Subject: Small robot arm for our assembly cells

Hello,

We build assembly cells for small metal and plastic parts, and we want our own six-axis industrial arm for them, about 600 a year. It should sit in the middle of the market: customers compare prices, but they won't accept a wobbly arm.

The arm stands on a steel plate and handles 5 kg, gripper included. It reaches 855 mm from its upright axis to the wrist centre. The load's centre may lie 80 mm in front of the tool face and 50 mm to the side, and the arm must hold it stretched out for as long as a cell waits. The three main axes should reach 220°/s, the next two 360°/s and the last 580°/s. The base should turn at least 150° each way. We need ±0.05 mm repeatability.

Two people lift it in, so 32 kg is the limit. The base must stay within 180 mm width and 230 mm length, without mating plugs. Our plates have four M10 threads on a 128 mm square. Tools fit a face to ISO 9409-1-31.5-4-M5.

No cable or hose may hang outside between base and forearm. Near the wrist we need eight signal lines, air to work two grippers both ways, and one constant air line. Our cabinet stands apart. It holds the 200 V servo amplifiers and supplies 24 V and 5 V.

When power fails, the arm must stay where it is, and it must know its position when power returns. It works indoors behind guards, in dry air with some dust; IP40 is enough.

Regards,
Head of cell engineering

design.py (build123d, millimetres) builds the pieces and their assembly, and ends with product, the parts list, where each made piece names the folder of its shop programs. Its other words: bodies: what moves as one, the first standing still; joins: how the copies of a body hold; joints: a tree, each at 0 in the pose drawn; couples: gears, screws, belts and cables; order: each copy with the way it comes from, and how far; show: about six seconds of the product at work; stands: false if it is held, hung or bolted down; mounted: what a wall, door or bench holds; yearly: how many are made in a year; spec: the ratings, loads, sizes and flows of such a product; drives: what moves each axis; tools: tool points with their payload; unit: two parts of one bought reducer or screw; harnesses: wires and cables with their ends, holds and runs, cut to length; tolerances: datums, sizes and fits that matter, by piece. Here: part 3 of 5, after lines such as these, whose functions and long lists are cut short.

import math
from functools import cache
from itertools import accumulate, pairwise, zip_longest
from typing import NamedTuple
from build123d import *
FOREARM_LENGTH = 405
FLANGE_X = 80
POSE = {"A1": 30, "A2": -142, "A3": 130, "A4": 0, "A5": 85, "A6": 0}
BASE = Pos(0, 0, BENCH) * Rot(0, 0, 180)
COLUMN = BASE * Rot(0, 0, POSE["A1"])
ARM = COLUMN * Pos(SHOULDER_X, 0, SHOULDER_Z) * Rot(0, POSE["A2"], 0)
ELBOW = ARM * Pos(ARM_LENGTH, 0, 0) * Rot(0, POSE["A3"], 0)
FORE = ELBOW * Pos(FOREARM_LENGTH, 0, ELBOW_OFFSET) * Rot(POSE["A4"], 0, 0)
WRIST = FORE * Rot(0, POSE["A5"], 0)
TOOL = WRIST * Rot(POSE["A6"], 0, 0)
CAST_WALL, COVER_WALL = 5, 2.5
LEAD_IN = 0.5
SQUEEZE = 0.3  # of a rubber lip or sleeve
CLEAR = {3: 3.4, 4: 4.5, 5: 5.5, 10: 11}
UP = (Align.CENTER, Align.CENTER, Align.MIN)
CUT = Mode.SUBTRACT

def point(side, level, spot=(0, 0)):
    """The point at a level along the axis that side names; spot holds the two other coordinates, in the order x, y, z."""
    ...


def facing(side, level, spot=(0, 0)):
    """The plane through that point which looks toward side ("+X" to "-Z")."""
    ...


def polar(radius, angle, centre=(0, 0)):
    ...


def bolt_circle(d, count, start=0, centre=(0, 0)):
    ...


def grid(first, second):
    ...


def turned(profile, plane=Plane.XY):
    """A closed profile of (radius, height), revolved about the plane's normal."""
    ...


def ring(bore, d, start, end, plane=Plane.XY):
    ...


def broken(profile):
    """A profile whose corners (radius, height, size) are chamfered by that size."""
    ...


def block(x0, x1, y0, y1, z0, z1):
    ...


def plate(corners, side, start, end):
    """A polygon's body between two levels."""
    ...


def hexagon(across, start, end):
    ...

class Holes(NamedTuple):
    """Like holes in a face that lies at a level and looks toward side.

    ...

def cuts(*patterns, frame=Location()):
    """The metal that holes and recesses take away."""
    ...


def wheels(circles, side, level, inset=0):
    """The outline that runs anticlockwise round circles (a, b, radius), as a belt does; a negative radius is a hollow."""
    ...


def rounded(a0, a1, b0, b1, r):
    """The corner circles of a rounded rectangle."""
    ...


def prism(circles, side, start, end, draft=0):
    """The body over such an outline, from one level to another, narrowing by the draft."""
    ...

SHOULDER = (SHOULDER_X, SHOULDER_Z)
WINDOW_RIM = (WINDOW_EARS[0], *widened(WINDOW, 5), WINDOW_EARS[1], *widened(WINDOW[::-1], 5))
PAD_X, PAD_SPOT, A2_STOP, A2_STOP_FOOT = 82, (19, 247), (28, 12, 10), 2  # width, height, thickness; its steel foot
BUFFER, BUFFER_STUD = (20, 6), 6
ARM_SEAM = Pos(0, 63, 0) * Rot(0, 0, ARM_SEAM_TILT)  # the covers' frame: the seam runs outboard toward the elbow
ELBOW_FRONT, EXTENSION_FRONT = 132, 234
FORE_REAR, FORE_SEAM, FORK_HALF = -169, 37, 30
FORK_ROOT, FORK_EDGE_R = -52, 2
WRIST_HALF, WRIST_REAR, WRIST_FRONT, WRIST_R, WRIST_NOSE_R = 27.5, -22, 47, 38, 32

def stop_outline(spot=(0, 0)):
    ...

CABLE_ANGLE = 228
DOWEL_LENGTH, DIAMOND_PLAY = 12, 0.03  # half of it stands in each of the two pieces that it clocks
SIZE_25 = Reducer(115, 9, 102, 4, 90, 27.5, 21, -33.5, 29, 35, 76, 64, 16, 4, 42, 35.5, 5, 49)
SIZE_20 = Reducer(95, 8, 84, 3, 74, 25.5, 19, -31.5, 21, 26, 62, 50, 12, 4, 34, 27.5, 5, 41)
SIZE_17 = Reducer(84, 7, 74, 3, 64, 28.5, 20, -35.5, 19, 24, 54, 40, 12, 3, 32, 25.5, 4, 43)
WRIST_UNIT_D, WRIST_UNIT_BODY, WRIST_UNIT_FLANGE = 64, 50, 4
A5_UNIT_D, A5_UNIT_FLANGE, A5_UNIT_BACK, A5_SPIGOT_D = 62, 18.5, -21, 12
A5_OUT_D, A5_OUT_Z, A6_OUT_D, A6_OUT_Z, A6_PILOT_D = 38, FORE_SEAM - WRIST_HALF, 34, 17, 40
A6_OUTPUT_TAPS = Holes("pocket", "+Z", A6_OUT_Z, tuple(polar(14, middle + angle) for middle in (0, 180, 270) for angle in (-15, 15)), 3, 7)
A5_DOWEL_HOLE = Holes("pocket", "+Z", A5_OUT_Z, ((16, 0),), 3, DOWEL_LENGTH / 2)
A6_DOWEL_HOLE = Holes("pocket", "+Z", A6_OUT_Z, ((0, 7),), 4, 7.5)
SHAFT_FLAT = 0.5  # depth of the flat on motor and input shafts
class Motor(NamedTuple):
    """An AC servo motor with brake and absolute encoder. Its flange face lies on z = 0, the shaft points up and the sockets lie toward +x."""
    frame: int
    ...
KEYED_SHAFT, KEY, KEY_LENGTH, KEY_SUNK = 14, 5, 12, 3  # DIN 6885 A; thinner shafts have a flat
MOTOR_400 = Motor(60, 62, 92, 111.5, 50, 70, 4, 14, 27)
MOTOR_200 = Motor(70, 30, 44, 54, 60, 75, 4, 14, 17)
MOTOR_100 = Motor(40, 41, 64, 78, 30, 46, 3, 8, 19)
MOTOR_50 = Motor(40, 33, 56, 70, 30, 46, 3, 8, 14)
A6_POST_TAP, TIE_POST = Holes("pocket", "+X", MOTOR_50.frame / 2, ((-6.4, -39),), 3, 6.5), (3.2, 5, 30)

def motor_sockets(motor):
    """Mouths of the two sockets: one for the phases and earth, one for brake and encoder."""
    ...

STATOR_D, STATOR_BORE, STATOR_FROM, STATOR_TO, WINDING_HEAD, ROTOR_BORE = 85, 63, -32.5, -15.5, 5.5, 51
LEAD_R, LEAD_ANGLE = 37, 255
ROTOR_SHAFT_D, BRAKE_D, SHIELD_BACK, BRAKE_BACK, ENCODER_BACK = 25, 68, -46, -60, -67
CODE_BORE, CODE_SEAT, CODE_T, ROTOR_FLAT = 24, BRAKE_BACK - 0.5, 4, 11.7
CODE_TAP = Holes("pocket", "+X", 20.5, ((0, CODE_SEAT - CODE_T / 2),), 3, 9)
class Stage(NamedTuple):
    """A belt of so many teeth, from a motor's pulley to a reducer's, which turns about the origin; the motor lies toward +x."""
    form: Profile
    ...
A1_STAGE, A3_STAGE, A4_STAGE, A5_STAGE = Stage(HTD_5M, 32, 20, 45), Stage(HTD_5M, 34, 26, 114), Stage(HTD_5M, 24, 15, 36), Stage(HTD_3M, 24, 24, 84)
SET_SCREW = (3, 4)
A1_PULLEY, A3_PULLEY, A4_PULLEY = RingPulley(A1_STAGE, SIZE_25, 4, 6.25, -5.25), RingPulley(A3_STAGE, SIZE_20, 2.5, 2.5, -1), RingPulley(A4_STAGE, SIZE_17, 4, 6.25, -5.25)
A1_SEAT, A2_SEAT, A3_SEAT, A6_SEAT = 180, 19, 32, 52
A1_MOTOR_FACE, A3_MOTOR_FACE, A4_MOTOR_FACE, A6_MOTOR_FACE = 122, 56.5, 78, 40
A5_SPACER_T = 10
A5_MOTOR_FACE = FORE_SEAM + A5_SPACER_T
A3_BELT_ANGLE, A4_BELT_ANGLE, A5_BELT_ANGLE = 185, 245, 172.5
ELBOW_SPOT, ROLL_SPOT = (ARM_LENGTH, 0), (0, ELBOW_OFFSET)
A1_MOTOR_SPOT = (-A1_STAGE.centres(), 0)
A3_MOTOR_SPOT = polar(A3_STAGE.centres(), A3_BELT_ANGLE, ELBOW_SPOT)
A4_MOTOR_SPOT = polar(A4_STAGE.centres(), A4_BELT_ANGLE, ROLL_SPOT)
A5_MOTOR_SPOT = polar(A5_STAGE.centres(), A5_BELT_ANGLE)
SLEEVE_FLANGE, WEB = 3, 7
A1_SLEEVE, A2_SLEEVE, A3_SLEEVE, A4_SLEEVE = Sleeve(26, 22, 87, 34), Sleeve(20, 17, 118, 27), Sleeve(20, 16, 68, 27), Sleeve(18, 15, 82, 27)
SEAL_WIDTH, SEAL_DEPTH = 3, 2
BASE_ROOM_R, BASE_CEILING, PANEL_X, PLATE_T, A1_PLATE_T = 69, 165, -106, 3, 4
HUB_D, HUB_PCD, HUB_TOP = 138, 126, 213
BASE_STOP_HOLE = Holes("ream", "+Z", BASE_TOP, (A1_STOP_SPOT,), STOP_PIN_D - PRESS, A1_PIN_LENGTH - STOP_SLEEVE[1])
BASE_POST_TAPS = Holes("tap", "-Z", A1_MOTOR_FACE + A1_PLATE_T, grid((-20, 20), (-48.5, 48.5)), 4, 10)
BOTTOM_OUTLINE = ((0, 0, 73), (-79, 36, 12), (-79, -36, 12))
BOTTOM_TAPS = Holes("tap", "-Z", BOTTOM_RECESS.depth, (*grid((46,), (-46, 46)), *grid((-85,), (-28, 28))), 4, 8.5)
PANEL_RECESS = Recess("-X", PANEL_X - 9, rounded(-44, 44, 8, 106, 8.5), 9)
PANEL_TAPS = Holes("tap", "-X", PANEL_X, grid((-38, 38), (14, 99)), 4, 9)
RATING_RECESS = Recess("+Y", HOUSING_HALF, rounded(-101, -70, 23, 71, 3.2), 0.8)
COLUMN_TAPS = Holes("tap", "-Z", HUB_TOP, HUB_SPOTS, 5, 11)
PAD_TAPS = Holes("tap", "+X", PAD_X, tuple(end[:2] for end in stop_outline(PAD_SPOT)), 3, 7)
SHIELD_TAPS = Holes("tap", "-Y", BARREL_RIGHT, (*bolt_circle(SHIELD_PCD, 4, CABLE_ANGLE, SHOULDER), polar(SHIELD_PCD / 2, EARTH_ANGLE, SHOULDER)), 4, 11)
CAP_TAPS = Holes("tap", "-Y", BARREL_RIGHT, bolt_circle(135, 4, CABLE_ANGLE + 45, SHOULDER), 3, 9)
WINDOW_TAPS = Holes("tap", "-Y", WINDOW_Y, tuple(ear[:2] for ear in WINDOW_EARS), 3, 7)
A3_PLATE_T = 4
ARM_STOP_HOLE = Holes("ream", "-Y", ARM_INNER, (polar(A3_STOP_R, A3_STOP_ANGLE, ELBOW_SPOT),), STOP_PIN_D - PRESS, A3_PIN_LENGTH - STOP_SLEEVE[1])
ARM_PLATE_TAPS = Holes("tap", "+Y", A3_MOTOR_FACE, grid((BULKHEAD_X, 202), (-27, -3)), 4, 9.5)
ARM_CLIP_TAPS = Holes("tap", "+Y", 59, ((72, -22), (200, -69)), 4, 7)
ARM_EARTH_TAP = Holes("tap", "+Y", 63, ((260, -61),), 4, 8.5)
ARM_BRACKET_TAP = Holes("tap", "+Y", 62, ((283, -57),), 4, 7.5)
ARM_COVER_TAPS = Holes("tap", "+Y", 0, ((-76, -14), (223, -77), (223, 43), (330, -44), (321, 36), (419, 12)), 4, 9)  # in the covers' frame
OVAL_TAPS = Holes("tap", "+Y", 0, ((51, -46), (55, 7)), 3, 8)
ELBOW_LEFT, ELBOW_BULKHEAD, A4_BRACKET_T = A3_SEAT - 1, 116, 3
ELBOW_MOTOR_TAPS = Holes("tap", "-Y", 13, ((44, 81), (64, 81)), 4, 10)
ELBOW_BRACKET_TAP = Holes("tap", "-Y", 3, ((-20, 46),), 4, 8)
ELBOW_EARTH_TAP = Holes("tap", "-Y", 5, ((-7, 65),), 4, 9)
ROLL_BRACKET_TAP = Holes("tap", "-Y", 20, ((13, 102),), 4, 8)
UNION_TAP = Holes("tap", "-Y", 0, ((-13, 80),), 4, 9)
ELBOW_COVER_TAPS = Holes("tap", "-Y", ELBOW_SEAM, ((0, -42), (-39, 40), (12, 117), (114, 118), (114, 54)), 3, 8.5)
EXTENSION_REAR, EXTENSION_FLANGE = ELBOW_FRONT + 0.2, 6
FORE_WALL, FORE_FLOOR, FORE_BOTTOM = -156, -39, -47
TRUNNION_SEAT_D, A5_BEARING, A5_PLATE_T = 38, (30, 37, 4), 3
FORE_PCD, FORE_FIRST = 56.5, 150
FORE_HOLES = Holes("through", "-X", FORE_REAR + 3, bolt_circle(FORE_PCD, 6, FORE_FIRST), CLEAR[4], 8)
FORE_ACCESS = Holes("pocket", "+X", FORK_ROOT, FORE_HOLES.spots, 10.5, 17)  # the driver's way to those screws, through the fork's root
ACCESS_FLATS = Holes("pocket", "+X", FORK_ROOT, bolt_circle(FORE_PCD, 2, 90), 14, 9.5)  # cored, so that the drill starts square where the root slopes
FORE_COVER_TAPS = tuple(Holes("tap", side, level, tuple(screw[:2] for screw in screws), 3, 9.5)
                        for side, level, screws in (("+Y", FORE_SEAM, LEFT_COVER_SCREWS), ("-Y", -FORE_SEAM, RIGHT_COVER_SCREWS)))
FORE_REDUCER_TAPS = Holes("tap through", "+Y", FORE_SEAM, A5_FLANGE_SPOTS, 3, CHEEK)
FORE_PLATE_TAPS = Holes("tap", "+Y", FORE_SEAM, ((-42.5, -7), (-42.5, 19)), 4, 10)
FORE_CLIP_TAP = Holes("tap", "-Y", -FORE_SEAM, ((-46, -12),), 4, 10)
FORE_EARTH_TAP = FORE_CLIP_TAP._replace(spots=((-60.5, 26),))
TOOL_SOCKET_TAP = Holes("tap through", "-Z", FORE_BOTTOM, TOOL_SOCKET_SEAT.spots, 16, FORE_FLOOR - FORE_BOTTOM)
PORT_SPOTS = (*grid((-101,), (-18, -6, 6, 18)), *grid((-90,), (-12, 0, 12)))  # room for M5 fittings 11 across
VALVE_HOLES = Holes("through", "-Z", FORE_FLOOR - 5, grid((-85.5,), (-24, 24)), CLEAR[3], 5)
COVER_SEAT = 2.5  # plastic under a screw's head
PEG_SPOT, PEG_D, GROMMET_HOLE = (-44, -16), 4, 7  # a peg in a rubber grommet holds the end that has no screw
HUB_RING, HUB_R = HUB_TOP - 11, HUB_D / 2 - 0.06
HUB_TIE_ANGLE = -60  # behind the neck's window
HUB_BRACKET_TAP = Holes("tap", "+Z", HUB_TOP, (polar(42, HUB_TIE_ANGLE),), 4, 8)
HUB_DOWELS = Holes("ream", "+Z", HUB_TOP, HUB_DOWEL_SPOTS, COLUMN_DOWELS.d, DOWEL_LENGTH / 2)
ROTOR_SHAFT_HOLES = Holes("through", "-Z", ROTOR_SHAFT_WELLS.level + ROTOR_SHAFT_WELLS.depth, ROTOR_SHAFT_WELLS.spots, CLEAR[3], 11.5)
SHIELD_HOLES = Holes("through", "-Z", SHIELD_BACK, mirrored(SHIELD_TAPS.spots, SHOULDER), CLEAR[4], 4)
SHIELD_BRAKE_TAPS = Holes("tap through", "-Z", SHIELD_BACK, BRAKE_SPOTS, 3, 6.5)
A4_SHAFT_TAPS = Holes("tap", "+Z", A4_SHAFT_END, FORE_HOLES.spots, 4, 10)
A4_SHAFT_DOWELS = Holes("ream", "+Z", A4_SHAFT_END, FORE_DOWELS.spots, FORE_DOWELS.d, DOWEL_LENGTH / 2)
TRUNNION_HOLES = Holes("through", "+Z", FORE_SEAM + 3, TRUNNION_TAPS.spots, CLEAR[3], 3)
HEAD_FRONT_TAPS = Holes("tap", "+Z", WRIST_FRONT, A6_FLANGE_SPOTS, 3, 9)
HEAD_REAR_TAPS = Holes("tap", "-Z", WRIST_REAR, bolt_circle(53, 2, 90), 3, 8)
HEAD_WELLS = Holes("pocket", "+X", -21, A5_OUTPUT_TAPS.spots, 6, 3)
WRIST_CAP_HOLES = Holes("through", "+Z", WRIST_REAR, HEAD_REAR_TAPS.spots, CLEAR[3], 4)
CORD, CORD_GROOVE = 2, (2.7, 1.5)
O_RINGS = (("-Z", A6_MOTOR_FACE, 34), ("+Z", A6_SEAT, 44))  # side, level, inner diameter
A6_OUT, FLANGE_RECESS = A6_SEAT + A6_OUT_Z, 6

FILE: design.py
FLANGE_PROFILE = broken([(0, A6_OUT), (A6_OUT_D / 2, A6_OUT), (A6_OUT_D / 2, A6_OUT - 1.5, 0.3), (20, A6_OUT - 1.5), (20, FLANGE_X, LEAD_IN), (10, FLANGE_X, LEAD_IN),
                         (10, FLANGE_X - FLANGE_RECESS), (0, FLANGE_X - FLANGE_RECESS)])
FLANGE_SCREW_HOLES = Holes("through", "+Z", FLANGE_X - FLANGE_RECESS, A6_OUTPUT_TAPS.spots, CLEAR[3], FLANGE_X - FLANGE_RECESS - A6_OUT)
FLANGE_HOLES = (Holes("tap", "+Z", FLANGE_X, bolt_circle(31.5, 4, 45), 5, 7.5), Holes("ream", "+Z", FLANGE_X, bolt_circle(31.5, 1, 90), 5, 6),
                Holes("pocket", "+Z", FLANGE_X, A6_OUTPUT_TAPS.spots, 6, FLANGE_RECESS), FLANGE_SCREW_HOLES,
                Holes("ream", "+Z", FLANGE_X - FLANGE_RECESS, A6_DOWEL_HOLE.spots, 4, FLANGE_SCREW_HOLES.depth + 0.5))


def make_tool_flange():
    with BuildPart() as flange:
        add(turned(FLANGE_PROFILE))
        add(cuts(*FLANGE_HOLES), mode=CUT)
    return flange.part


def make_sleeve(sleeve):
    with BuildPart() as tube:
        add(turned(sleeve.profile()))
        add(cuts(sleeve.holes()), mode=CUT)
    return tube.part


def make_a1_sleeve():
    return make_sleeve(A1_SLEEVE)


def make_a2_sleeve():
    return make_sleeve(A2_SLEEVE)


def make_a3_sleeve():
    return make_sleeve(A3_SLEEVE)


def make_a4_sleeve():
    return make_sleeve(A4_SLEEVE)


# ---------------------------------------------------------------- sheet metal, each lying on z = 0
BELT_TRAVEL, BELT_WINDOW = 3, 18
PILOT_PLAY = 0.4
COUNTERSINK = 9


def lid(circles, thickness):
    """A plate that lies in a recess with 0.3 all round."""
    return Solid.extrude(Face(wheels(circles, "Z", 0, 0.3)), (0, 0, thickness))


def motor_taps(motor, centre, thickness):
    return Holes("tap through", "+Z", thickness, motor.spots(centre), motor.screw, thickness)


def make_bottom_plate():
    with BuildPart() as bottom:
        add(lid(BOTTOM_OUTLINE, PLATE_T))
        with Locations(*[(x, y, PLATE_T) for x, y in BOTTOM_TAPS.spots]):
            CounterSinkHole(CLEAR[4] / 2, COUNTERSINK / 2, counter_sink_angle=90)
    return bottom.part


NECK_COVER_T = 2


def make_neck_cover():
    with BuildPart() as cover:
        add(lid(WINDOW_RIM, NECK_COVER_T))
        with Locations(*WINDOW_TAPS.spots):
            Hole(CLEAR[3] / 2)
    return cover.part


MAIN_SOCKET_SPOT, USER_SOCKET_SPOT, AIR_INLET_SPOTS, EARTH_SPOT = (0, 75), (0, 29.5), ((-26, 29.5), (26, 29.5)), (29, 86)
SOCKET_PCD, SOCKET_FLANGE = 54, 3
PANEL_SOCKET_TAPS = Holes("tap through", "+Z", PLATE_T, bolt_circle(SOCKET_PCD, 4, 45, MAIN_SOCKET_SPOT), 3, PLATE_T)
EARTH_TAP = Holes("tap through", "+Z", PLATE_T, (EARTH_SPOT,), 4, PLATE_T)
BATTERY_TAP = Holes("tap through", "+Z", PLATE_T, ((27, 62),), 3, PLATE_T)  # the cell comes out with the panel


def make_connector_panel():
    with BuildPart() as panel:
        add(lid(PANEL_RECESS.circles, PLATE_T))
        for spots, d in (([MAIN_SOCKET_SPOT], 40), ([USER_SOCKET_SPOT], 16.2), (AIR_INLET_SPOTS, 12.2), (PANEL_TAPS.spots, CLEAR[4])):
            with Locations(*spots):
                Hole(d / 2)
        add(cuts(PANEL_SOCKET_TAPS, EARTH_TAP, BATTERY_TAP), mode=CUT)
    return panel.part


def make_rating_plate():
    with BuildPart() as rating:
        add(lid(RATING_RECESS.circles, RATING_RECESS.depth))
    return rating.part


def motor_plate(corners, thickness, motor, centre, slots):
    """A plate whose slots let the motor slide along x to tighten its belt."""
    with BuildPart() as sheet:
        with BuildSketch() as outline:
            Polygon(*corners, align=None)
            fillet(outline.vertices(), 8)
            with Locations(centre):
                Circle((motor.pilot + PILOT_PLAY) / 2, mode=CUT)
            with Locations(*slots):
                SlotCenterToCenter(BELT_TRAVEL, CLEAR[4], mode=CUT)
        extrude(amount=thickness, dir=(0, 0, 1))
        add(cuts(motor_taps(motor, centre, thickness)), mode=CUT)
    return sheet.part


BASE_BRACKET_X, BASE_BRACKET_T = 16, 3
A1_SLEEVE_GAP = 1  # at either end of the plate's travel
A1_PLATE_TAPS = Holes("tap through", "+Z", A1_PLATE_T, grid((BASE_BRACKET_X + 22,), (-14, 14)), 4, A1_PLATE_T)


def make_a1_motor_plate():
    """The belt is seen and felt through the window and the slot, which also lets the plate off the harness. A spring balance in the two eyes sets the tension.

    The A1 sleeve reaches through the plate, and keeps the harness off its edge.
    """
    with BuildPart() as sheet:
        add(motor_plate(((-78, -32), (-46, -38), (-29, -56), (29, -56), (46, -24), (46, 24), (29, 56), (-29, 56), (-46, 38), (-78, 32)), A1_PLATE_T, MOTOR_400, A1_MOTOR_SPOT, BASE_POST_TAPS.spots))
        Hole((A1_SLEEVE.d + BELT_TRAVEL) / 2 + A1_SLEEVE_GAP)
        add(block(-BELT_WINDOW / 2, BELT_WINDOW / 2, 0, 60, 0, A1_PLATE_T), mode=CUT)
        for spots, d in (([(0, -30)], BELT_WINDOW), (grid((-33,), (-39, 39)), 6)):
            with Locations(*spots):
                Hole(d / 2)
        add(cuts(A1_PLATE_TAPS), mode=CUT)
    return sheet.part


def make_a3_motor_plate():
    return motor_plate(((101, -36), (124, -54), (188, -54), (211, -36), (211, 6), (188, 18), (124, 18), (101, 6)), A3_PLATE_T, MOTOR_200, A3_MOTOR_SPOT, ARM_PLATE_TAPS.spots)


def make_a5_motor_plate():
    return motor_plate(((-112, -12), (-35, -15), (-35, 27), (-74, 34), (-112, 34)), A5_PLATE_T, MOTOR_100, A5_MOTOR_SPOT, FORE_PLATE_TAPS.spots)


def make_a5_motor_spacer():
    with BuildPart() as spacer:
        add(prism([(*spot, 8) for spot in FORE_PLATE_TAPS.spots], "Z", 0, A5_SPACER_T))
        with Locations(*FORE_PLATE_TAPS.spots):
            Hole(CLEAR[4] / 2)
    return spacer.part


class Angle(NamedTuple):
    """A bracket bent once, at an inner radius of its thickness. The foot (x, y) lies toward +x; the leg (y, z) stands with its inner face on x = 0."""
    t: float
    half: float
    foot: tuple
    leg: tuple

    def solid(self):
        t, half = self.t, self.half
        bend = ring(2 * t, 4 * t, -half, half, facing("+Y", 0, (t, 2 * t))) & block(-t, t, -half, half, 0, 2 * t)
        return bend + plate(((t, -half), *self.foot, (t, half)), "Z", 0, t) + plate(((-half, 2 * t), *self.leg, (half, 2 * t)), "X", -t, 0)


def tie_tongue(z):
    """The end of a leg, waisted at z for a cable tie."""
    side = ((5, z - 3), (3.5, z - 2), (3.5, z + 2), (5, z + 3), (5, z + 4), (4, z + 5))
    return (*((-y, height) for y, height in side), *side[::-1])


BRACKET_HOLE, TIE_LOW, TIE_HIGH, BASE_TIE = 8, 16, 34, 72
TIE_SLOT, TIE_SLOT_Z = (6, 2.5), 10
CABLE_BRACKET = Angle(1.5, 5, ((11, -5), (13, -3), (13, 3), (11, 5)), tie_tongue(TIE_LOW))
TALL_BRACKET = CABLE_BRACKET._replace(leg=tie_tongue(TIE_HIGH))
BASE_BRACKET = Angle(BASE_BRACKET_T, 32, ((20, -32), (29, -20), (29, 20), (20, 32)), ((-32, 60), (-5, 64), *tie_tongue(BASE_TIE), (5, 64), (32, 60)))
BOARD_SIZE, BOARD_SPOT, BOARD_HOLES = (30, 46), (16, 36), ((0, -18), (0, 18))
BOARD_TAPS = Holes("tap through", "+X", 0, tuple((BOARD_SPOT[0] + a, BOARD_SPOT[1] + b) for a, b in BOARD_HOLES), 3, BASE_BRACKET_T)
A4_BRACKET = Angle(A4_BRACKET_T, 20, ((45, -20), (47, -18), (47, 18), (45, 20)), ((-20, 22), (8, 45), (34, 45), (37, 42), (37, 12), (34, 9), (20, 9)))
A4_BRACKET_Y = ELBOW_MOTOR_TAPS.level - A4_BRACKET_T
A4_BRACKET_MOTOR = (A4_BRACKET_Y - A4_MOTOR_SPOT[0], 0)


def make_tie_bracket(angle):
    with BuildPart() as bracket:
        add(angle.solid())
        with Locations((BRACKET_HOLE, 0)):
            Hole(CLEAR[4] / 2)
        with BuildSketch(Plane.YZ):
            with Locations((0, TIE_SLOT_Z)):
                SlotOverall(*TIE_SLOT)
        extrude(amount=-angle.t, mode=CUT)
    return bracket.part


def make_cable_bracket():
    return make_tie_bracket(CABLE_BRACKET)


def make_tall_cable_bracket():
    return make_tie_bracket(TALL_BRACKET)


def make_base_bracket():
    with BuildPart() as bracket:
        add(BASE_BRACKET.solid())
        with Locations(*[(x - BASE_BRACKET_X, y) for x, y in A1_PLATE_TAPS.spots]):
            Hole(CLEAR[4] / 2)
        add(cuts(BOARD_TAPS), mode=CUT)
    return bracket.part


def make_a4_motor_bracket():
    with BuildPart() as bracket:
        add(A4_BRACKET.solid())
        with Locations(A4_BRACKET_MOTOR):
            Hole((MOTOR_100.pilot + PILOT_PLAY) / 2)
        with BuildSketch(Plane.YZ):
            with Locations(*[(z - A4_MOTOR_SPOT[1], A4_MOTOR_FACE + A4_BRACKET_T - x) for x, z in ELBOW_MOTOR_TAPS.spots]):
                SlotCenterToCenter(BELT_TRAVEL, CLEAR[4])
        extrude(amount=-A4_BRACKET_T, mode=CUT)
        add(cuts(motor_taps(MOTOR_100, A4_BRACKET_MOTOR, A4_BRACKET_T)), mode=CUT)
    return bracket.part


BOARD_T = 1.6


def make_battery_board():
    with BuildPart() as board:
        Box(*BOARD_SIZE, BOARD_T, align=UP)
        with Locations(*BOARD_HOLES):
            Hole(1.6)
    return board.part


# ---------------------------------------------------------------- other bought parts
CAP_HEADS = {3: (5.5, 2.5), 4: (7, 3), 5: (8.5, 4), 10: (16, 8)}  # ISO 4762: head, key
WASHER_T, SPRING_WASHER_T, SPACER = 0.8, 1, 5  # the conical washers lie pressed flat

@cache
def make_cap_screw(d, length):
    head, key = CAP_HEADS[d]
    with BuildPart() as screw:
        add(turned(broken([(0, -length), (d / 2, -length, 0.12 * d), (d / 2, 0), (head / 2, 0), (head / 2, d, 0.1 * d), (0, d)])))
        add(hexagon(key, 0.45 * d, d), mode=CUT)
    return screw.part


def make_countersunk_screw():
    with BuildPart() as screw:
        add(turned(broken([(0, -10), (2, -10, 0.4), (2, -2.48), (4.48, 0), (0, 0)])))
        add(hexagon(2.5, -1.8, 0), mode=CUT)
    return screw.part


def make_set_screw(d, length):
    with BuildPart() as screw:
        add(turned(broken([(0, -length), (d / 2, -length, 0.12 * d), (d / 2, 0), (0, 0)])))
        add(hexagon(d / 2, -0.4 * length, 0), mode=CUT)
    return screw.part


def make_dowel(d, length):
    with BuildPart() as dowel:
        Cylinder(d / 2, length, align=UP)
        chamfer(dowel.edges().filter_by(GeomType.CIRCLE), d / 10)
    return dowel.part


def make_diamond_pin(d):
    """Its upper half is a slip fit, and bears only on two lands, toward +y and -y."""
    with BuildPart() as pin:
        add(make_dowel(d, DOWEL_LENGTH))
        add(ring(d - DIAMOND_PLAY, 2 * d, DOWEL_LENGTH / 2 - 0.5, DOWEL_LENGTH), mode=CUT)
        add([plate([(side * x * d, y * d) for x, y in ((0.36, 0), (0.08, 0.6), (1, 0.6), (1, -0.6), (0.08, -0.6))], "Z", DOWEL_LENGTH / 2 - 0.5, DOWEL_LENGTH) for side in (-1, 1)], mode=CUT)
    return pin.part


def make_ring(bore, d, length):
    """A washer, spacer or buffer."""
    with BuildPart() as tube:
        Cylinder(d / 2, length, align=UP)
        Hole(bore / 2)
    return tube.part


def make_bearing_ring(sizes, outer):
    """The inner ring of a sealed ball bearing, or its outer ring with balls and seals."""
    bore, d, width = sizes
    split = (bore + 0.32 * (d - bore)) / 2
    land = d / 2 - 0.14 * (d - bore)
    groove = [(split, 0.3 * width), (split - 0.05 * (d - bore), width / 2), (split, 0.7 * width)]
    with BuildPart() as race:
        if outer:
            add(turned(broken([(split + 0.05, 0.3), (land, 0.3), (land, 0), (d / 2, 0, 0.3), (d / 2, width, 0.3), (land, width), (land, width - 0.3), (split + 0.05, width - 0.3),
                               *((r + 0.05, z) for r, z in groove[::-1])])))
        else:
            add(turned(broken([(bore / 2, 0, 0.3), (split, 0), *groove, (split, width), (bore / 2, width, 0.3)])))
    return race.part


def make_face_seal(d):
    """It grips the outer wall of a groove below z = 0, and its lip is pressed by the face 1 above."""
    r, bore, rim = d / 2, d / 2 - 1.2, (d + SEAL_WIDTH + SQUEEZE) / 2
    with BuildPart() as seal:
        add(turned([(bore, -SEAL_DEPTH), (rim, -SEAL_DEPTH), (rim, -0.8), (r, -0.6), (r + 1.5, 1 + SQUEEZE), (r + 0.7, 1 + SQUEEZE), (bore, -0.6)]))
    return seal.part


def make_shaft_seal(bore, d, width, case=2):
    """Its lip and its open side lie toward z = 0."""
    r, outer = bore / 2, (d + SQUEEZE) / 2
    with BuildPart() as seal:
        add(turned([(outer - case, 0), (outer, 0), (outer, width), (r + 1.5, width), (r - SQUEEZE, 1.5), (r + 1.2, 1), (r + 2.6, width - 1.5), (outer - case, width - 1.5)]))
    return seal.part


def make_o_ring(bore):
    with BuildPart() as cord:
        Torus((bore + CORD) / 2, CORD / 2)
    return cord.part


def make_buffer(d, height):
    with BuildPart() as buffer:
        add(turned(broken([(0, -BUFFER_STUD), (3, -BUFFER_STUD, 0.6), (3, 0), (d / 2, 0), (d / 2, height, 1.5), (0, height)])))
    return buffer.part


A2_STOP_HOLES = Holes("through", "+Z", A2_STOP[2], tuple(end[:2] for end in stop_outline()), CLEAR[3], A2_STOP[2])


def make_a2_stop_foot():
    with BuildPart() as foot:
        add(prism(stop_outline(), "Z", 0, A2_STOP_FOOT))
        add(cuts(A2_STOP_HOLES), mode=CUT)
    return foot.part


def make_a2_stop_block():
    with BuildPart() as rubber:
        add(prism(stop_outline(), "Z", A2_STOP_FOOT, A2_STOP[2]))
        fillet(rubber.edges().group_by(Axis.Z)[-1], 1.5)
        add(cuts(A2_STOP_HOLES._replace(d=6)), mode=CUT)
    return rubber.part


def make_cover_grommet():
    bore, waist, rim = (PEG_D - SQUEEZE) / 2, (GROMMET_HOLE + SQUEEZE) / 2, GROMMET_HOLE / 2 + 1.3
    with BuildPart() as grommet:
        add(turned([(bore, 1), (rim, 1), (rim, 0), (waist, 0), (waist, -COVER_WALL), (rim, -COVER_WALL), (rim, -COVER_WALL - 1), (bore, -COVER_WALL - 1)]))
    return grommet.part


def make_screw_plug():
    with BuildPart() as plug:
        add(turned(broken([(0, -14), (12, -14, 1), (12, 0), (14.5, 0), (14.5, 4, 0.6), (0, 4)])))
        add(hexagon(12, -3.5, 4), mode=CUT)
    return plug.part


CLIP_T, CLIP_GRIP = 1.2, 2.4


def clip_reach(d):
    return d / 2 + 8


def make_p_clip(d, screw=4):
    """Its screw stands at the origin, and the cable runs along y at -x."""
    loop = facing("+Y", 0, (-clip_reach(d), d / 2 + CLIP_T))
    with BuildPart() as clip:
        add([ring(0, d + 2 * CLIP_T, -5, 5, loop), block(-clip_reach(d), 0, -5, 5, 0, CLIP_GRIP), ring(0, 10, 0, CLIP_GRIP)])
        add(ring(0, d, -6, 6, loop), mode=CUT)
        Hole(CLEAR[screw] / 2)
    return clip.part


POWER_PINS, SIGNAL_PINS = 24, 40


def make_main_socket():
    """Round panel socket with a square flange on z = 0 and a stepped back shell below. A wall parts the outer ring of power pins from the signal pins."""
    with BuildPart() as socket:
        add(prism(rounded(-24, 24, -24, 24, 5), "Z", 0, SOCKET_FLANGE))
        with PolarLocations(SOCKET_PCD / 2, 4, 45):
            Hole(CLEAR[3] / 2)
        add(turned(broken([(0, -21), (12, -21, 2), (12, -8), (19.5, -8), (19.5, 0), (21, 0), (21, 13, 1), (18.5, 13), (18.5, 5), (0, 5)])))
        add(ring(24.5, 26.5, 5, 12))
        with Locations((0, 0, 5)):
            with Locations(*bolt_circle(32, POWER_PINS), *bolt_circle(20, 20), *bolt_circle(13.5, 14), *bolt_circle(7, 6)):
                Cylinder(0.6, 6, align=UP)
    return socket.part


def make_signal_socket():
    with BuildPart() as socket:
        add(turned(broken([(0, -15), (8, -15, 0.8), (8, 0), (10, 0), (10, 4, 0.4), (6, 4), (6, -5), (4.2, -5), (4.2, 3.5), (0, 3.5)])))
        add(cuts(Holes("pocket", "+Z", 3.5, bolt_circle(6.3, 9) + bolt_circle(2.4, 3), 0.8, 6)), mode=CUT)
    return socket.part


def make_panel_nut(d, across, height=3):
    with BuildPart() as nut:
        add(hexagon(across, 0, height))
        Hole(d / 2)
    return nut.part


def make_socket_cap():
    with BuildPart() as cap:
        add(turned(broken([(4.5, -2), (6, -2), (6, 4), (11.5, 4), (11.5, 21, 2), (0, 21), (0, 5), (4.5, 5)])))
        with Locations((0, 0, 8)):
            with PolarLocations(12.2, 12):
                Cylinder(1.3, 14, align=UP, mode=CUT)
    return cap.part


AIR_INLET_DEPTH = 13


def make_air_inlet():
    with BuildPart() as fitting:
        add([hexagon(14, 0, 4), ring(0, 12, -AIR_INLET_DEPTH, 0), ring(0, 11, 4, 12)])
        Hole(1.25)
        add([ring(0, 6, 2, 12), ring(0, 4.1, -AIR_INLET_DEPTH, -2)], mode=CUT)
    return fitting.part


UNION_T, UNION_OFFSET, UNION_REACH = 11, 10, 20
UNION_INLET, UNION_OUTLET = facing("-Y", -UNION_REACH, (-UNION_OFFSET, UNION_T / 2)), facing("+X", UNION_REACH, (UNION_OFFSET, UNION_T / 2))


def make_rotary_union():
    """An angle block about its screw, with two push-in ends that turn in ball bearings."""
    with BuildPart() as union:
        add(prism(rounded(-16, 4, -4, 16, 1), "Z", 0, UNION_T))
        Hole(CLEAR[4] / 2)
        for mouth in (UNION_INLET, UNION_OUTLET):
            add([mouth * hexagon(9, 3 - UNION_REACH, -9), ring(0, 8.5, -9, 0, mouth)])
            add([ring(0, 4.1, -11, 0, mouth), ring(0, 2.5, -UNION_REACH - UNION_OFFSET - 2, 0, mouth)], mode=CUT)
    return union.part


VALVE_BOX = (-110, -80, -30, 30, FORE_FLOOR, FORE_FLOOR + 13)
VALVE_TAPS = Holes("pocket", "-Z", FORE_FLOOR, VALVE_HOLES.spots, 3, 7)
VALVE_PORTS = Holes("pocket", "-Z", FORE_FLOOR, PORT_SPOTS, 5, 6)
VALVE_INLETS = Holes("pocket", "-X", VALVE_BOX[0], ((24, FORE_FLOOR + 9.5), (15, FORE_FLOOR + 9.5)), 4.1, 10)
VALVE_SOCKET = facing("-X", VALVE_BOX[0], (-21, FORE_FLOOR + 8))


def make_valve_manifold():
    with BuildPart() as manifold:
        add(block(*VALVE_BOX))
        with Locations((-95, 0, VALVE_BOX[5])):
            with GridLocations(10, 0, 3, 1):
                Box(9.6, 58, 14, align=UP)
        add(cuts(VALVE_TAPS, VALVE_PORTS, VALVE_INLETS), mode=CUT)
        add(VALVE_SOCKET * block(-5.2, 5.2, -2.7, 2.7, -4.7, 1), mode=CUT)
    return manifold.part


BATTERY_D, BATTERY_LENGTH, BATTERY_CLIP_D = 14.5, 50.5, 14.3


def make_battery():
    with BuildPart() as cell:
        Cylinder(BATTERY_D / 2, BATTERY_LENGTH)
        chamfer(cell.edges().filter_by(GeomType.CIRCLE), 0.8)
    return cell.part


# ---------------------------------------------------------------- where the pieces sit
def on(frame, side, level, spot=(0, 0), turn=0):
    """A place on a face of a link or piece, turned about the face's normal."""
    return frame * facing(side, level, spot).location * Rot(0, 0, turn)


def over(frame, holes, lift=0):
    """The places so far above a pattern of holes."""
    return [frame * place for place in holes.places(lift)]


def at(frame, x=0, y=0, z=0):
    return (frame * Pos(x, y, z)).position


def way(frame, x=0, y=0, z=0):
    return (at(frame, x, y, z) - frame.position).normalized()


class BeltDrive(NamedTuple):
    """A belt stage in its place; belt and face are the frames of the stage and of its motor."""
    stage: Stage
    motor: Motor
    belt: Location
    face: Location

    def pulley(self):
        return self.belt * self.stage.driver_place()

    def rotor(self):
        return Plane(self.face.position, way(self.pulley(), x=1), way(self.face, z=1)).location

    def set_screw(self, pulley=None):
        seat = KEY - KEY_SUNK if self.motor.shaft == KEYED_SHAFT else -SHAFT_FLAT
        return on(pulley or self.pulley(), "+X", self.motor.shaft / 2 + seat + SET_SCREW[1])

    def key(self):
        return self.rotor() * self.motor.key_place()


A2_AXIS, A4_AXIS, A5_AXIS, A6_AXIS, FLANGE = on(COLUMN, "+Y", 0, SHOULDER), on(FORE, "+X", 0), on(FORE, "-Y", 0), on(WRIST, "+X", 0, turn=180), on(TOOL, "+X", 0)
HOUSING = {"A1": on(BASE, "+Z", A1_SEAT), "A2": on(A2_AXIS, "+Z", A2_SEAT), "A3": on(ARM, "-Y", A3_SEAT, ELBOW_SPOT),
           "A4": on(ELBOW, "+X", ELBOW_FRONT, ROLL_SPOT), "A5": on(FORE, "-Y", FORE_SEAM), "A6": on(A6_AXIS, "+Z", A6_SEAT)}
OUTPUT = {"A1": on(COLUMN, "+Z", A1_SEAT), "A2": on(ARM, "+Y", A2_SEAT), "A3": on(ELBOW, "-Y", A3_SEAT),
          "A4": on(FORE, "+X", ELBOW_FRONT - FOREARM_LENGTH), "A5": on(WRIST, "-Y", FORE_SEAM), "A6": on(FLANGE, "+Z", A6_SEAT)}
INPUT = {axis: HOUSING[axis] * Rot(0, 0, angle) for axis, angle in (("A1", 180), ("A2", 0), ("A3", A3_BELT_ANGLE), ("A4", A4_BELT_ANGLE), ("A5", A5_BELT_ANGLE), ("A6", 0))}
HOLLOW = {"A1": (SIZE_25, A1_SLEEVE), "A2": (SIZE_25, A2_SLEEVE), "A3": (SIZE_20, A3_SLEEVE), "A4": (SIZE_17, A4_SLEEVE)}
SLEEVE = {axis: on(OUTPUT[axis], "+Z", unit.out_z + WEB) for axis, (unit, sleeve) in HOLLOW.items()}
A5_BELT_Z = A5_UNIT_BACK - 5
BELT = {"A1": BeltDrive(A1_STAGE, MOTOR_400, on(INPUT["A1"], "+Z", SIZE_25.in_z - A1_PULLEY.floor), on(BASE, "+Z", A1_MOTOR_FACE, A1_MOTOR_SPOT, -90)),
        "A3": BeltDrive(A3_STAGE, MOTOR_200, on(INPUT["A3"], "+Z", SIZE_20.in_z - A3_PULLEY.floor), on(ARM, "+Y", A3_MOTOR_FACE, A3_MOTOR_SPOT, 90)),
        "A4": BeltDrive(A4_STAGE, MOTOR_100, on(INPUT["A4"], "+Z", SIZE_17.in_z - A4_PULLEY.floor), on(ELBOW, "+X", A4_MOTOR_FACE, A4_MOTOR_SPOT, 90)),
        "A5": BeltDrive(A5_STAGE, MOTOR_100, on(INPUT["A5"], "+Z", A5_BELT_Z), on(FORE, "+Y", A5_MOTOR_FACE, A5_MOTOR_SPOT, 180))}
A6_MOTOR = on(A6_AXIS, "+Z", A6_MOTOR_FACE)
CAM_WASHER = on(INPUT["A6"], "+Z", 2)
A4_MOTOR_BRACKET = on(ELBOW, "-X", A4_MOTOR_FACE + A4_BRACKET_T, (A4_BRACKET_Y, A4_MOTOR_SPOT[1]), 180)

PANEL = on(BASE, "+X", PANEL_X - PLATE_T)
MAIN_SOCKET, USER_SOCKET, EARTH_SCREW, *AIR_INLETS = (on(PANEL, "-Z", 0, spot) for spot in (MAIN_SOCKET_SPOT, USER_SOCKET_SPOT, EARTH_SPOT, *AIR_INLET_SPOTS))
TOOL_SOCKET, = over(FORE, TOOL_SOCKET_TAP)
CARRIER = on(BASE, "-Z", A1_MOTOR_FACE, (BASE_BRACKET_X, 0))
BATTERY_CLIP = over(PANEL, BATTERY_TAP)[0] * Rot(0, 0, 90)
BATTERY = on(BATTERY_CLIP, "+Y", 20, (-clip_reach(BATTERY_CLIP_D), BATTERY_CLIP_D / 2 + CLIP_T))
STOP_SLEEVES = [*over(BASE, BASE_STOP_HOLE), *over(ARM, ARM_STOP_HOLE)]
A2_STOP_SEAT = on(COLUMN, "+X", PAD_X, PAD_SPOT)
WINDING_CAPS = [on(A2_AXIS, "-Z", STATOR_FROM, turn=LEAD_ANGLE), on(A2_AXIS, "+Z", STATOR_TO)]
MOTOR_O_RING, REDUCER_O_RING = (on(A6_AXIS, side, level) * Pos(0, 0, -CORD_GROOVE[1] / 2) for side, level, d in O_RINGS)
WRIST_TIE, = over(A6_MOTOR, A6_POST_TAP)
CODE_SCREW = on(A2_AXIS, "+X", ROTOR_FLAT + SET_SCREW[1], CODE_TAP.spots[0])
BUNG_LENGTH = 4
BUNGS = [on(FORE, "-X", FORK_ROOT - ACCESS_FLATS.depth * (abs(y) < 1), (y, z)) for y, z in FORE_ACCESS.spots]
*SHIELD_SCREWS, COLUMN_EARTH = over(COLUMN, SHIELD_TAPS, SHIELD_HOLES.depth)
EARTHS = {"column": COLUMN_EARTH, "arm": over(ARM, ARM_EARTH_TAP)[0], "elbow": over(ELBOW, ELBOW_EARTH_TAP)[0], "forearm": over(FORE, FORE_EARTH_TAP)[0]}


def tie_bracket(frame, taps, turn, lift=0):
    """A cable bracket under the screw of the first of these holes."""
    return over(frame, taps, lift)[0] * Rot(0, 0, turn) * Pos(-BRACKET_HOLE, 0, 0)


HUB_TIE = tie_bracket(COLUMN, HUB_BRACKET_TAP, HUB_TIE_ANGLE)
SHIELD_TIE = tie_bracket(COLUMN, SHIELD_TAPS, CABLE_ANGLE + 180, SHIELD_HOLES.depth)
ARM_TIE = tie_bracket(ARM, ARM_BRACKET_TAP, -92)
ELBOW_TIE = tie_bracket(ELBOW, ELBOW_BRACKET_TAP, 0)
ROLL_TIE = tie_bracket(ELBOW, ROLL_BRACKET_TAP, 90)
FORE_TIE = tie_bracket(FORE, FORE_HOLES, -FORE_FIRST, -FORE_HOLES.depth - CABLE_BRACKET.t)
ARM_CLIP_D, WRIST_CLIP_D = 11, 4
ARM_CLIPS = [place * Rot(0, 0, turn) for place, turn in zip(over(ARM, ARM_CLIP_TAPS), (-60, 90))]
WRIST_CLIP = over(FORE, FORE_CLIP_TAP)[0] * Rot(0, 0, -100)
UNIONS = [over(ELBOW, UNION_TAP, lift)[0] for lift in (0, UNION_T)]
EARTH_WASHER, EARTH_SPRING, EARTH_NUT = (on(PANEL, "+Z", level, EARTH_SPOT) for level in accumulate((PLATE_T + WASHER_T, WASHER_T, SPRING_WASHER_T)))


class Screws(NamedTuple):
    """Socket cap screws that are driven in one step; each place is where the head or its washer bears. Sprung ones have a conical washer on top of that."""
    body: str
    d: int
    length: int
    places: list
    washers: bool = False
    sprung: bool = False


def flange_screws(axis, lift=0):
    unit = HOLLOW[axis][0]
    return [on(HOUSING[axis], "+Z", unit.flange + lift, spot) for spot in unit.flange_spots()]


def output_screws(axis):
    return over(OUTPUT[axis], HOLLOW[axis][0].output_taps(), WEB)


def sleeve_screws(axis):
    return over(SLEEVE[axis], HOLLOW[axis][1].holes())


def motor_screws(axis):
    return over(BELT[axis].face, BELT[axis].motor.seats())


def first_raised(places):
    """The first screw of these holds a cable bracket too."""
    return [places[0] * Pos(0, 0, CABLE_BRACKET.t), *places[1:]]


# Cap screws are class 12.9. They and the set screws get medium thread locker; those that bear on plastic have a nylon patch instead.
# Each earth terminal holds one conductor on masked, bare metal, and is locked by a conical spring washer.
SCREWS = {
    "A1 reducer": Screws("base", 4, 20, flange_screws("A1")),
    "A1 hub": Screws("column", 4, 16, output_screws("A1"), True),
    "A1 sleeve": Screws("column", 3, 8, sleeve_screws("A1")),
    "hub tie": Screws("column", 4, 8, over(COLUMN, HUB_BRACKET_TAP, CABLE_BRACKET.t)),
    "column": Screws("column", 5, 20, over(COLUMN, COLUMN_TAPS, HUB_TOP - HUB_RING)),
    "A1 pulley": Screws("A1 input", 3, 16, over(BELT["A1"].belt, A1_PULLEY.holes())),
    "A1 motor": Screws("base", 4, 10, motor_screws("A1")),
    "A1 plate": Screws("base", 4, 12, over(BASE, BASE_POST_TAPS, A1_PLATE_T), True),
    "base bracket": Screws("base", 4, 8, [on(BASE, "-Z", A1_MOTOR_FACE - BASE_BRACKET_T, spot) for spot in A1_PLATE_TAPS.spots], True),
    "board": Screws("base", 3, 10, over(CARRIER, BOARD_TAPS, SPACER + BOARD_T)),
    "battery": Screws("base", 3, 6, over(PANEL, BATTERY_TAP, CLIP_GRIP)),
    "main socket": Screws("base", 3, 6, [on(PANEL, "-Z", -SOCKET_FLANGE, spot) for spot in PANEL_SOCKET_TAPS.spots]),
    "earth": Screws("base", 4, 12, [EARTH_SCREW], True, True),
    "panel": Screws("base", 4, 10, over(BASE, PANEL_TAPS, PLATE_T)),
    "A2 stop": Screws("column", 3, 8, over(COLUMN, PAD_TAPS, A2_STOP_FOOT)),
    "A2 rotor": Screws("A2 input", 3, 16, over(A2_AXIS, ROTOR_SHAFT_HOLES)),
    "A2 reducer": Screws("column", 4, 20, flange_screws("A2")),
    "shield": Screws("column", 4, 12, first_raised(SHIELD_SCREWS)),
    **{f"{body} earth": Screws(body, 4, 16 if body == "column" else 10, [place * Pos(0, 0, WASHER_T)], True, True) for body, place in EARTHS.items()},
    "A2 brake": Screws("column", 3, 25, over(A2_AXIS, SHIELD_BRAKE_TAPS, SHIELD_BACK - ENCODER_BACK)),
    "shoulder cap": Screws("column", 3, 10, over(COLUMN, CAP_TAPS, COVER_SEAT)),
    "neck cover": Screws("column", 3, 8, over(COLUMN, WINDOW_TAPS, NECK_COVER_T)),
    "arm": Screws("arm", 4, 16, output_screws("A2"), True),
    "A2 sleeve": Screws("arm", 3, 8, sleeve_screws("A2")),
    "A3 reducer": Screws("arm", 3, 16, flange_screws("A3")),
    "A3 pulley": Screws("A3 input", 3, 8, over(BELT["A3"].belt, A3_PULLEY.holes())),
    "A3 motor": Screws("arm", 4, 10, motor_screws("A3")),
    "A3 plate": Screws("arm", 4, 12, over(ARM, ARM_PLATE_TAPS, A3_PLATE_T), True),
    "arm clips": Screws("arm", 4, 8, over(ARM, ARM_CLIP_TAPS, CLIP_GRIP)),
    "arm tie": Screws("arm", 4, 8, over(ARM, ARM_BRACKET_TAP, CABLE_BRACKET.t)),
    "arm cover": Screws("arm", 4, 10, over(ARM * ARM_SEAM, ARM_COVER_TAPS, COVER_SEAT)),
    "oval cover": Screws("arm", 3, 8, over(ARM * ARM_SEAM, OVAL_TAPS, COVER_SEAT)),
    "elbow": Screws("elbow", 4, 16, output_screws("A3"), True),
    "A3 sleeve": Screws("elbow", 3, 8, sleeve_screws("A3")),
    "elbow tie": Screws("elbow", 4, 8, over(ELBOW, ELBOW_BRACKET_TAP, CABLE_BRACKET.t)),
    "roll tie": Screws("elbow", 4, 8, over(ELBOW, ROLL_BRACKET_TAP, CABLE_BRACKET.t)),
    "unions": Screws("elbow", 4, 30, over(ELBOW, UNION_TAP, 2 * UNION_T), True),
    "extension": Screws("elbow", 3, 20, flange_screws("A4", lift=EXTENSION_FLANGE)),
    "A4 pulley": Screws("A4 input", 3, 16, over(BELT["A4"].belt, A4_PULLEY.holes())),
    "A4 motor": Screws("elbow", 3, 10, motor_screws("A4")),
    "A4 bracket": Screws("elbow", 4, 12, over(ELBOW, ELBOW_MOTOR_TAPS, A4_BRACKET_T), True),
    "elbow cover": Screws("elbow", 3, 8, over(ELBOW, ELBOW_COVER_TAPS, COVER_SEAT)),
    "A4 shaft": Screws("forearm", 3, 12, output_screws("A4")),
    "A4 sleeve": Screws("forearm", 3, 8, sleeve_screws("A4")),
    "forearm": Screws("forearm", 4, 16, first_raised(over(A4_AXIS, A4_SHAFT_TAPS, FORE_HOLES.depth))),
    "A5 reducer": Screws("forearm", 3, 25, over(FORE, FORE_REDUCER_TAPS, A5_UNIT_FLANGE)),
    "trunnion": Screws("forearm", 3, 10, over(A5_AXIS, TRUNNION_HOLES)),
    "A5 motor": Screws("forearm", 3, 10, motor_screws("A5")),
    "A5 plate": Screws("forearm", 4, 20, over(FORE, FORE_PLATE_TAPS, A5_SPACER_T + A5_PLATE_T), True),
    "valves": Screws("forearm", 3, 10, over(FORE, VALVE_HOLES)),
    "wrist clip": Screws("forearm", 4, 8, over(FORE, FORE_CLIP_TAP, CLIP_GRIP)),
    "left cover": Screws("forearm", 3, 8, over(FORE, FORE_COVER_TAPS[0], COVER_SEAT)),
    "right cover": Screws("forearm", 3, 8, over(FORE, FORE_COVER_TAPS[1], COVER_SEAT)),
    "wrist head": Screws("wrist", 3, 10, over(A6_AXIS, HEAD_WELLS, -HEAD_WELLS.depth)),
    "wrist cap": Screws("wrist", 3, 10, over(A6_AXIS, HEAD_REAR_TAPS, WRIST_CAP_HOLES.depth)),
    "A6 motor": Screws("wrist", 3, 12, over(A6_MOTOR, MOTOR_50.seats())),
    "tie post": Screws("wrist", 3, 35, over(A6_MOTOR, A6_POST_TAP, TIE_POST[2])),
    "A6 cam": Screws("A6 input", 3, 8, [CAM_WASHER * Pos(0, 0, WASHER_T)]),
    "A6 reducer": Screws("wrist", 3, 16, over(A6_AXIS, HEAD_FRONT_TAPS, A6_SEAT + WRIST_UNIT_FLANGE - WRIST_FRONT)),
    "flange": Screws("tool", 3, 10, over(FLANGE, FLANGE_SCREW_HOLES)),
}


class Dowels(NamedTuple):
    """A pilot centres each link, and one diamond pin clocks it. The pin is set in retaining compound, so that no press bears on a reducer's rollers."""
    body: str
    frame: Location
    holes: Holes

    def size(self):
        return round(self.holes.d)

    def places(self):
        return [place * Rot(0, 0, math.degrees(math.atan2(y, x))) for place, (x, y) in zip(over(self.frame, self.holes, -self.holes.depth), self.holes.spots)]


DOWELS = {
    "A1 reducer output": Dowels("column", OUTPUT["A1"], SIZE_25.dowel_holes()),
    "A1 hub": Dowels("column", COLUMN, HUB_DOWELS),
    "A2 reducer output": Dowels("arm", OUTPUT["A2"], SIZE_25.dowel_holes()),
    "A3 reducer output": Dowels("elbow", OUTPUT["A3"], SIZE_20.dowel_holes()),
    "A4 reducer output": Dowels("forearm", OUTPUT["A4"], SIZE_17.dowel_holes()),
    "A4 shaft": Dowels("forearm", A4_AXIS, A4_SHAFT_DOWELS),
    "A5 reducer output": Dowels("wrist", OUTPUT["A5"], A5_DOWEL_HOLE),
    "A6 reducer output": Dowels("tool", OUTPUT["A6"], A6_DOWEL_HOLE),
}


def dowels(d):
    return [place * make_diamond_pin(d) for row in DOWELS.values() if row.size() == d for place in row.places()]


def cap_screws(d, length):
    return [place * Pos(0, 0, WASHER_T * row.washers + SPRING_WASHER_T * row.sprung) * make_cap_screw(d, length) for row in SCREWS.values() if (row.d, row.length) == (d, length) for place in row.places]


def copies(piece, places):
    return [place * piece for place in places]


def names(piece, first, last=None):
    return [f"{piece}-{k}" for k in range(first, (last or first) + 1)]


def row_names(key, piece, alike):
    """The names of one row's copies, among those of all rows that are alike."""
    keys = [other for other in SCREWS if alike(SCREWS[other])]
    before = sum(len(SCREWS[other].places) for other in keys[:keys.index(key)])
    return names(piece, before + 1, before + len(SCREWS[key].places))


def screw_names(key):
    row = SCREWS[key]
    return row_names(key, f"Screw M{row.d}x{row.length}", lambda other: (other.d, other.length) == (row.d, row.length))


def dowel_names(key):
    d = DOWELS[key].size()
    holders = [other for other, row in DOWELS.items() if row.size() == d for _ in row.holes.spots]
    return [f"Dowel {d}x{DOWEL_LENGTH}-{k}" for k, holder in enumerate(holders, 1) if holder == key]


def washer_names(key):
    return row_names(key, "Washer M4", lambda other: other.washers) if SCREWS[key].washers else []


def spring_names(key):
    return row_names(key, "Spring washer M4", lambda other: other.sprung) if SCREWS[key].sprung else []


WASHERS = [*(place for row in SCREWS.values() if row.washers for place in row.places), EARTH_WASHER]
SPRING_WASHERS = [*(place * Pos(0, 0, WASHER_T) for row in SCREWS.values() if row.sprung for place in row.places), EARTH_SPRING]


# ---------------------------------------------------------------- wiring
# All rails come from the controller's cabinet, through the main socket. Its two-channel stop circuit cuts the amplifiers and the brake rail.
#   Phases: six amplifiers, 200 V; 2.6 A for A1, 2.9 A for A2, 1.5 A for A3, 0.9 A for A4 and A5, 0.6 A for A6, three times that at peak. Each motor has a 600 V plug for them alone.
#   Earth: one AWG18 conductor runs to the forearm, with a crimped branch to the screw on the panel, arm, elbow and forearm, and to the A6 motor, which earths the wrist.
#     The column, which houses the A2 motor, and the other motors each have a core of their own.
#   Brakes: 24 V, 2 A in all, one output and one pair for each brake.
#   Encoders: 5 V, 0.5 A, fused and shared out on the battery board with the 3.6 V backup rail. A screened pair from each goes to its amplifier's serial input;
#     its screen has a pin at both ends.
#   Valves: 24 V, six outputs of 20 mA and their return.
#   User lines: ten of 30 V, 0.5 A, from the panel's signal socket to the one under the forearm. Two hoses carry air from the inlets to the manifold; no made piece holds pressure.
# The loom is of loose, greased, fine-stranded PTFE wires, which slide on each other as it twists. Its plugs pass the sleeves one by one, and its P-clips are closed round it once it lies.
# It parts under the elbow's cover, at three plugs and two unions. The A4 belt slips over those ends, and the A1 belt over the lower ones.
# For the A3 belt the arm's half is drawn out of the A3 sleeve; the forearm stays shut.
# In the elbow the hoses pass beside the ties and turn in their unions, so that neither A3 nor A4 wrings them.
PHASES = {"A1": ("AWG20", 2.6), "A2": ("AWG20", 2.9), "A3": ("AWG24", 1.5), "A4": ("AWG26", 0.9), "A5": ("AWG26", 0.9), "A6": ("AWG26", 0.6)}
SIGNALS_PER_AXIS = 5
WRIST_AXES, VALVE_LINES = ("A5", "A6"), 7
LOOM_STEP = screw_names("A5 plate")[-1]
SUPPLY_PIN, EARTH_PIN = POWER_PINS + SIGNALS_PER_AXIS * len(POSE) + 1, POWER_PINS
SIGNAL, BONDING = "AWG28 PTFE flex", "AWG18 PTFE flex green-yellow"
COLOURS = ("brown", "blue", "white", "green", "pink", "yellow", "black", "grey", "red", "violet")
PHASE_CORES = (("U", "red"), ("V", "white"), ("W", "black"))
BRAKE_CORES = (("BRAKE+", "yellow"), ("BRAKE-", "blue"))
ENCODER_RAILS = ("+5V", "GND", "VBAT")
DATA_CORES = (("DATA+", "white"), ("DATA-", "violet"), ("SCREEN", "screen"))


def end(copy, by, place, **more):
    """A plug or wire end that comes out along the place's z."""
    return {"on": copy, "by": by, "at": place.position, "out": way(place, z=1), "row": way(place, x=1), **more}

def inline(by, body, place, side, mates, **more):
    """One half of a pair of plugs that lies free in a link; side is 1 or -1, along the place's z."""
    return {"by": by, "body": body, "at": place.position, "out": way(place, z=side), "row": way(place, x=1), "mates": mates, **more}


def tied(copy, bracket, height, offset, along=(0, 0, 1)):
    return {"tie": copy, "at": at(bracket, offset, 0, height), "along": way(bracket, *along)}


def clipped(copy, place, d):
    return {"by": copy, "at": at(place, -clip_reach(d), 0, d / 2 + CLIP_T), "along": way(place, y=1), "after": copy}


def breakout(frame, spot, along):
    return {"at": at(frame, *spot), "along": way(frame, *along)}


def splice(body, frame, spot, along):
    return {"by": "splice", "body": body, **breakout(frame, spot, along)}


def via(frame, *spots):
    return [at(frame, *spot) for spot in spots]


def round_shoulder(*spots):
    """Points (radius, angle, y) about the A2 axis."""
    return [at(COLUMN, *point("Y", y, polar(r, angle, SHOULDER))) for r, angle, y in spots]


def pins(plug, first, count):
    return [f"{plug}.{first + n}" for n in range(count)]


def socket_pins(axis):
    """Where an axis is fed in the base: phases and earth; then brake pair, encoder rails and data pair with its screen."""
    k = list(POSE).index(axis)
    signals = pins("main", POWER_PINS + SIGNALS_PER_AXIS * k + 1, SIGNALS_PER_AXIS)
    return pins("main", 4 * k + 1, 4), signals[:2] + pins("rails", 3 * k + 1, 3) + signals[2:]


def elbow_pins(axis):
    """The same where the loom parts."""
    k = WRIST_AXES.index(axis)
    return pins("power", 4 * k + 1, 4), pins("signals", 8 * k + 1, 8)


def drive_pins(axis):
    """The same at its drive."""
    return pins(f"{axis} motor", 1, 4), pins("A2 brake", 1, 2) + pins("A2 encoder", 1, 6) if axis == "A2" else pins(f"{axis} encoder", 1, 8)


def phase_wires(axis, starts, ends):
    gauge, amps = PHASES[axis]
    return [[f"{axis} {net}", start, stop, f"{gauge} PTFE flex {colour}", amps] for (net, colour), start, stop in zip(PHASE_CORES, starts, ends)]


def axis_wires(axis, source, sink):
    brakes = zip(BRAKE_CORES, source[1], sink[1])
    rails = zip(ENCODER_RAILS, source[1][2:], sink[1][2:], ("red", "black", "orange"), (0.08, 0.08, 0.001))
    return [*phase_wires(axis, source[0], sink[0]),
            *[["PE", source[0][3], sink[0][3], f"{PHASES[axis][0]} PTFE flex green-yellow"]] * (axis not in ("A2", "A6")),
            *([f"{axis} {net}", start, stop, f"{SIGNAL} {colour}", 0.3] for (net, colour), start, stop in brakes),
            *([net, start, stop, f"{SIGNAL} {colour}", amps] for net, start, stop, colour, amps in rails)]


def data_pair(axis, source, sink):
    """The pairs that pass A3 have a thin FEP jacket, which bears 1650 degrees of twist a metre; the A3 sleeve asks for 1360, the A4 sleeve for 1130."""
    starts, stops = ([pin.split(".") for pin in side[1][-3:]] for side in (source, sink))
    cores = [[f"{axis} {net}", start[1], stop[1], colour, 0.02] for (net, colour), start, stop in zip(DATA_CORES, starts, stops)]
    return {"kind": "2x0.05 twisted screened robot cable", "d": 1.2 if axis in ("A4", *WRIST_AXES) else 1.8, "from": starts[0][0], "to": stops[0][0], "cores": cores}


def user_wires(start, stop):
    return [[f"USER {k}", f"{start}.{k}", f"{stop}.{k}", f"{SIGNAL} {colour}", 0.5] for k, colour in enumerate(COLOURS, 1)]


def valve_wires(starts, stops):
    return [[f"VALVE {k}" if k else "VALVE 0V", start, stop, f"{SIGNAL} {COLOURS[k]}", 0.02 if k else 0.06] for k, (start, stop) in enumerate(zip(starts, stops))]


def hoses(start, stop):
    return [{"kind": "PU hose 4x2.5", "d": 4, "from": f"{start} {k}", "to": f"{stop} {k}"} for k in (1, 2)]


def elbow_ends(side, other):
    """One half of the break in the elbow: side is -1 toward the arm, 1 toward the forearm."""
    return {**{name: inline(plug, "elbow", on(ELBOW, "+Y", -10, spot, 90), side, f"{other}.{name}") for name, (plug, spot) in ELBOW_PLUGS.items()},
            **{f"union {k}": end(f"Rotary union-{k}", "fitting", union * (UNION_OUTLET if side > 0 else UNION_INLET).location) for k, union in enumerate(UNIONS, 1)}}


def motor_ends(axis, copy, motor, face):
    return {f"{axis} {name}": end(copy, plug, face * mouth.location) for name, plug, mouth in zip(("motor", "encoder"), ("Micro-Fit 2x2", "DF11 2x4"), motor_sockets(motor))}


def earth_ring(copy, place, turn):
    return {**end(copy, "ring M4", on(place * Rot(0, 0, turn), "-Y", 0)), "row": way(place, z=1)}


def socket_lead(name, loom, copy, socket, body, plug, *run):
    """A signal socket's lead is soldered on the bench, and plugs into the loom."""
    cups = {str(k): at(socket, *spot, -15) for k, spot in enumerate(bolt_circle(8, 10), 1)}
    return {"name": f"{name.title()} lead", "after": LOOM_STEP, "runs": [["socket", *run, "plug"]], "wires": user_wires("socket", "plug"),
            "ends": {"socket": end(copy, "solder", on(socket, "-Z", -15), pins=cups), "plug": inline("DF11 2x5", body, plug, -1, f"{loom}.{name}")}}


A2_PLUG = on(A2_AXIS * Rot(0, 0, 190), "-Y", 0, (47, -58))
USER_PLUG, TOOL_PLUG = on(BASE, "-Y", 4, (-84, 44)), on(FORE, "+Z", 4, (-135, 24))
ELBOW_PLUGS = {"power": ("Micro-Fit 2x4", (-1, 108)), "signals": ("DF11 2x8", (12, 111)), "lines": ("DF11 2x9", (24, 112))}
ELBOW_VALVE_PINS = pins("lines", len(COLOURS) + 1, VALVE_LINES)
ARM_FEEDS = [(axis, socket_pins(axis), elbow_pins(axis) if axis in WRIST_AXES else drive_pins(axis)) for axis in POSE]
FOREARM_FEEDS = [(axis, elbow_pins(axis), drive_pins(axis)) for axis in WRIST_AXES]
ARM_HARNESS = {
    "name": "Arm", "after": LOOM_STEP,
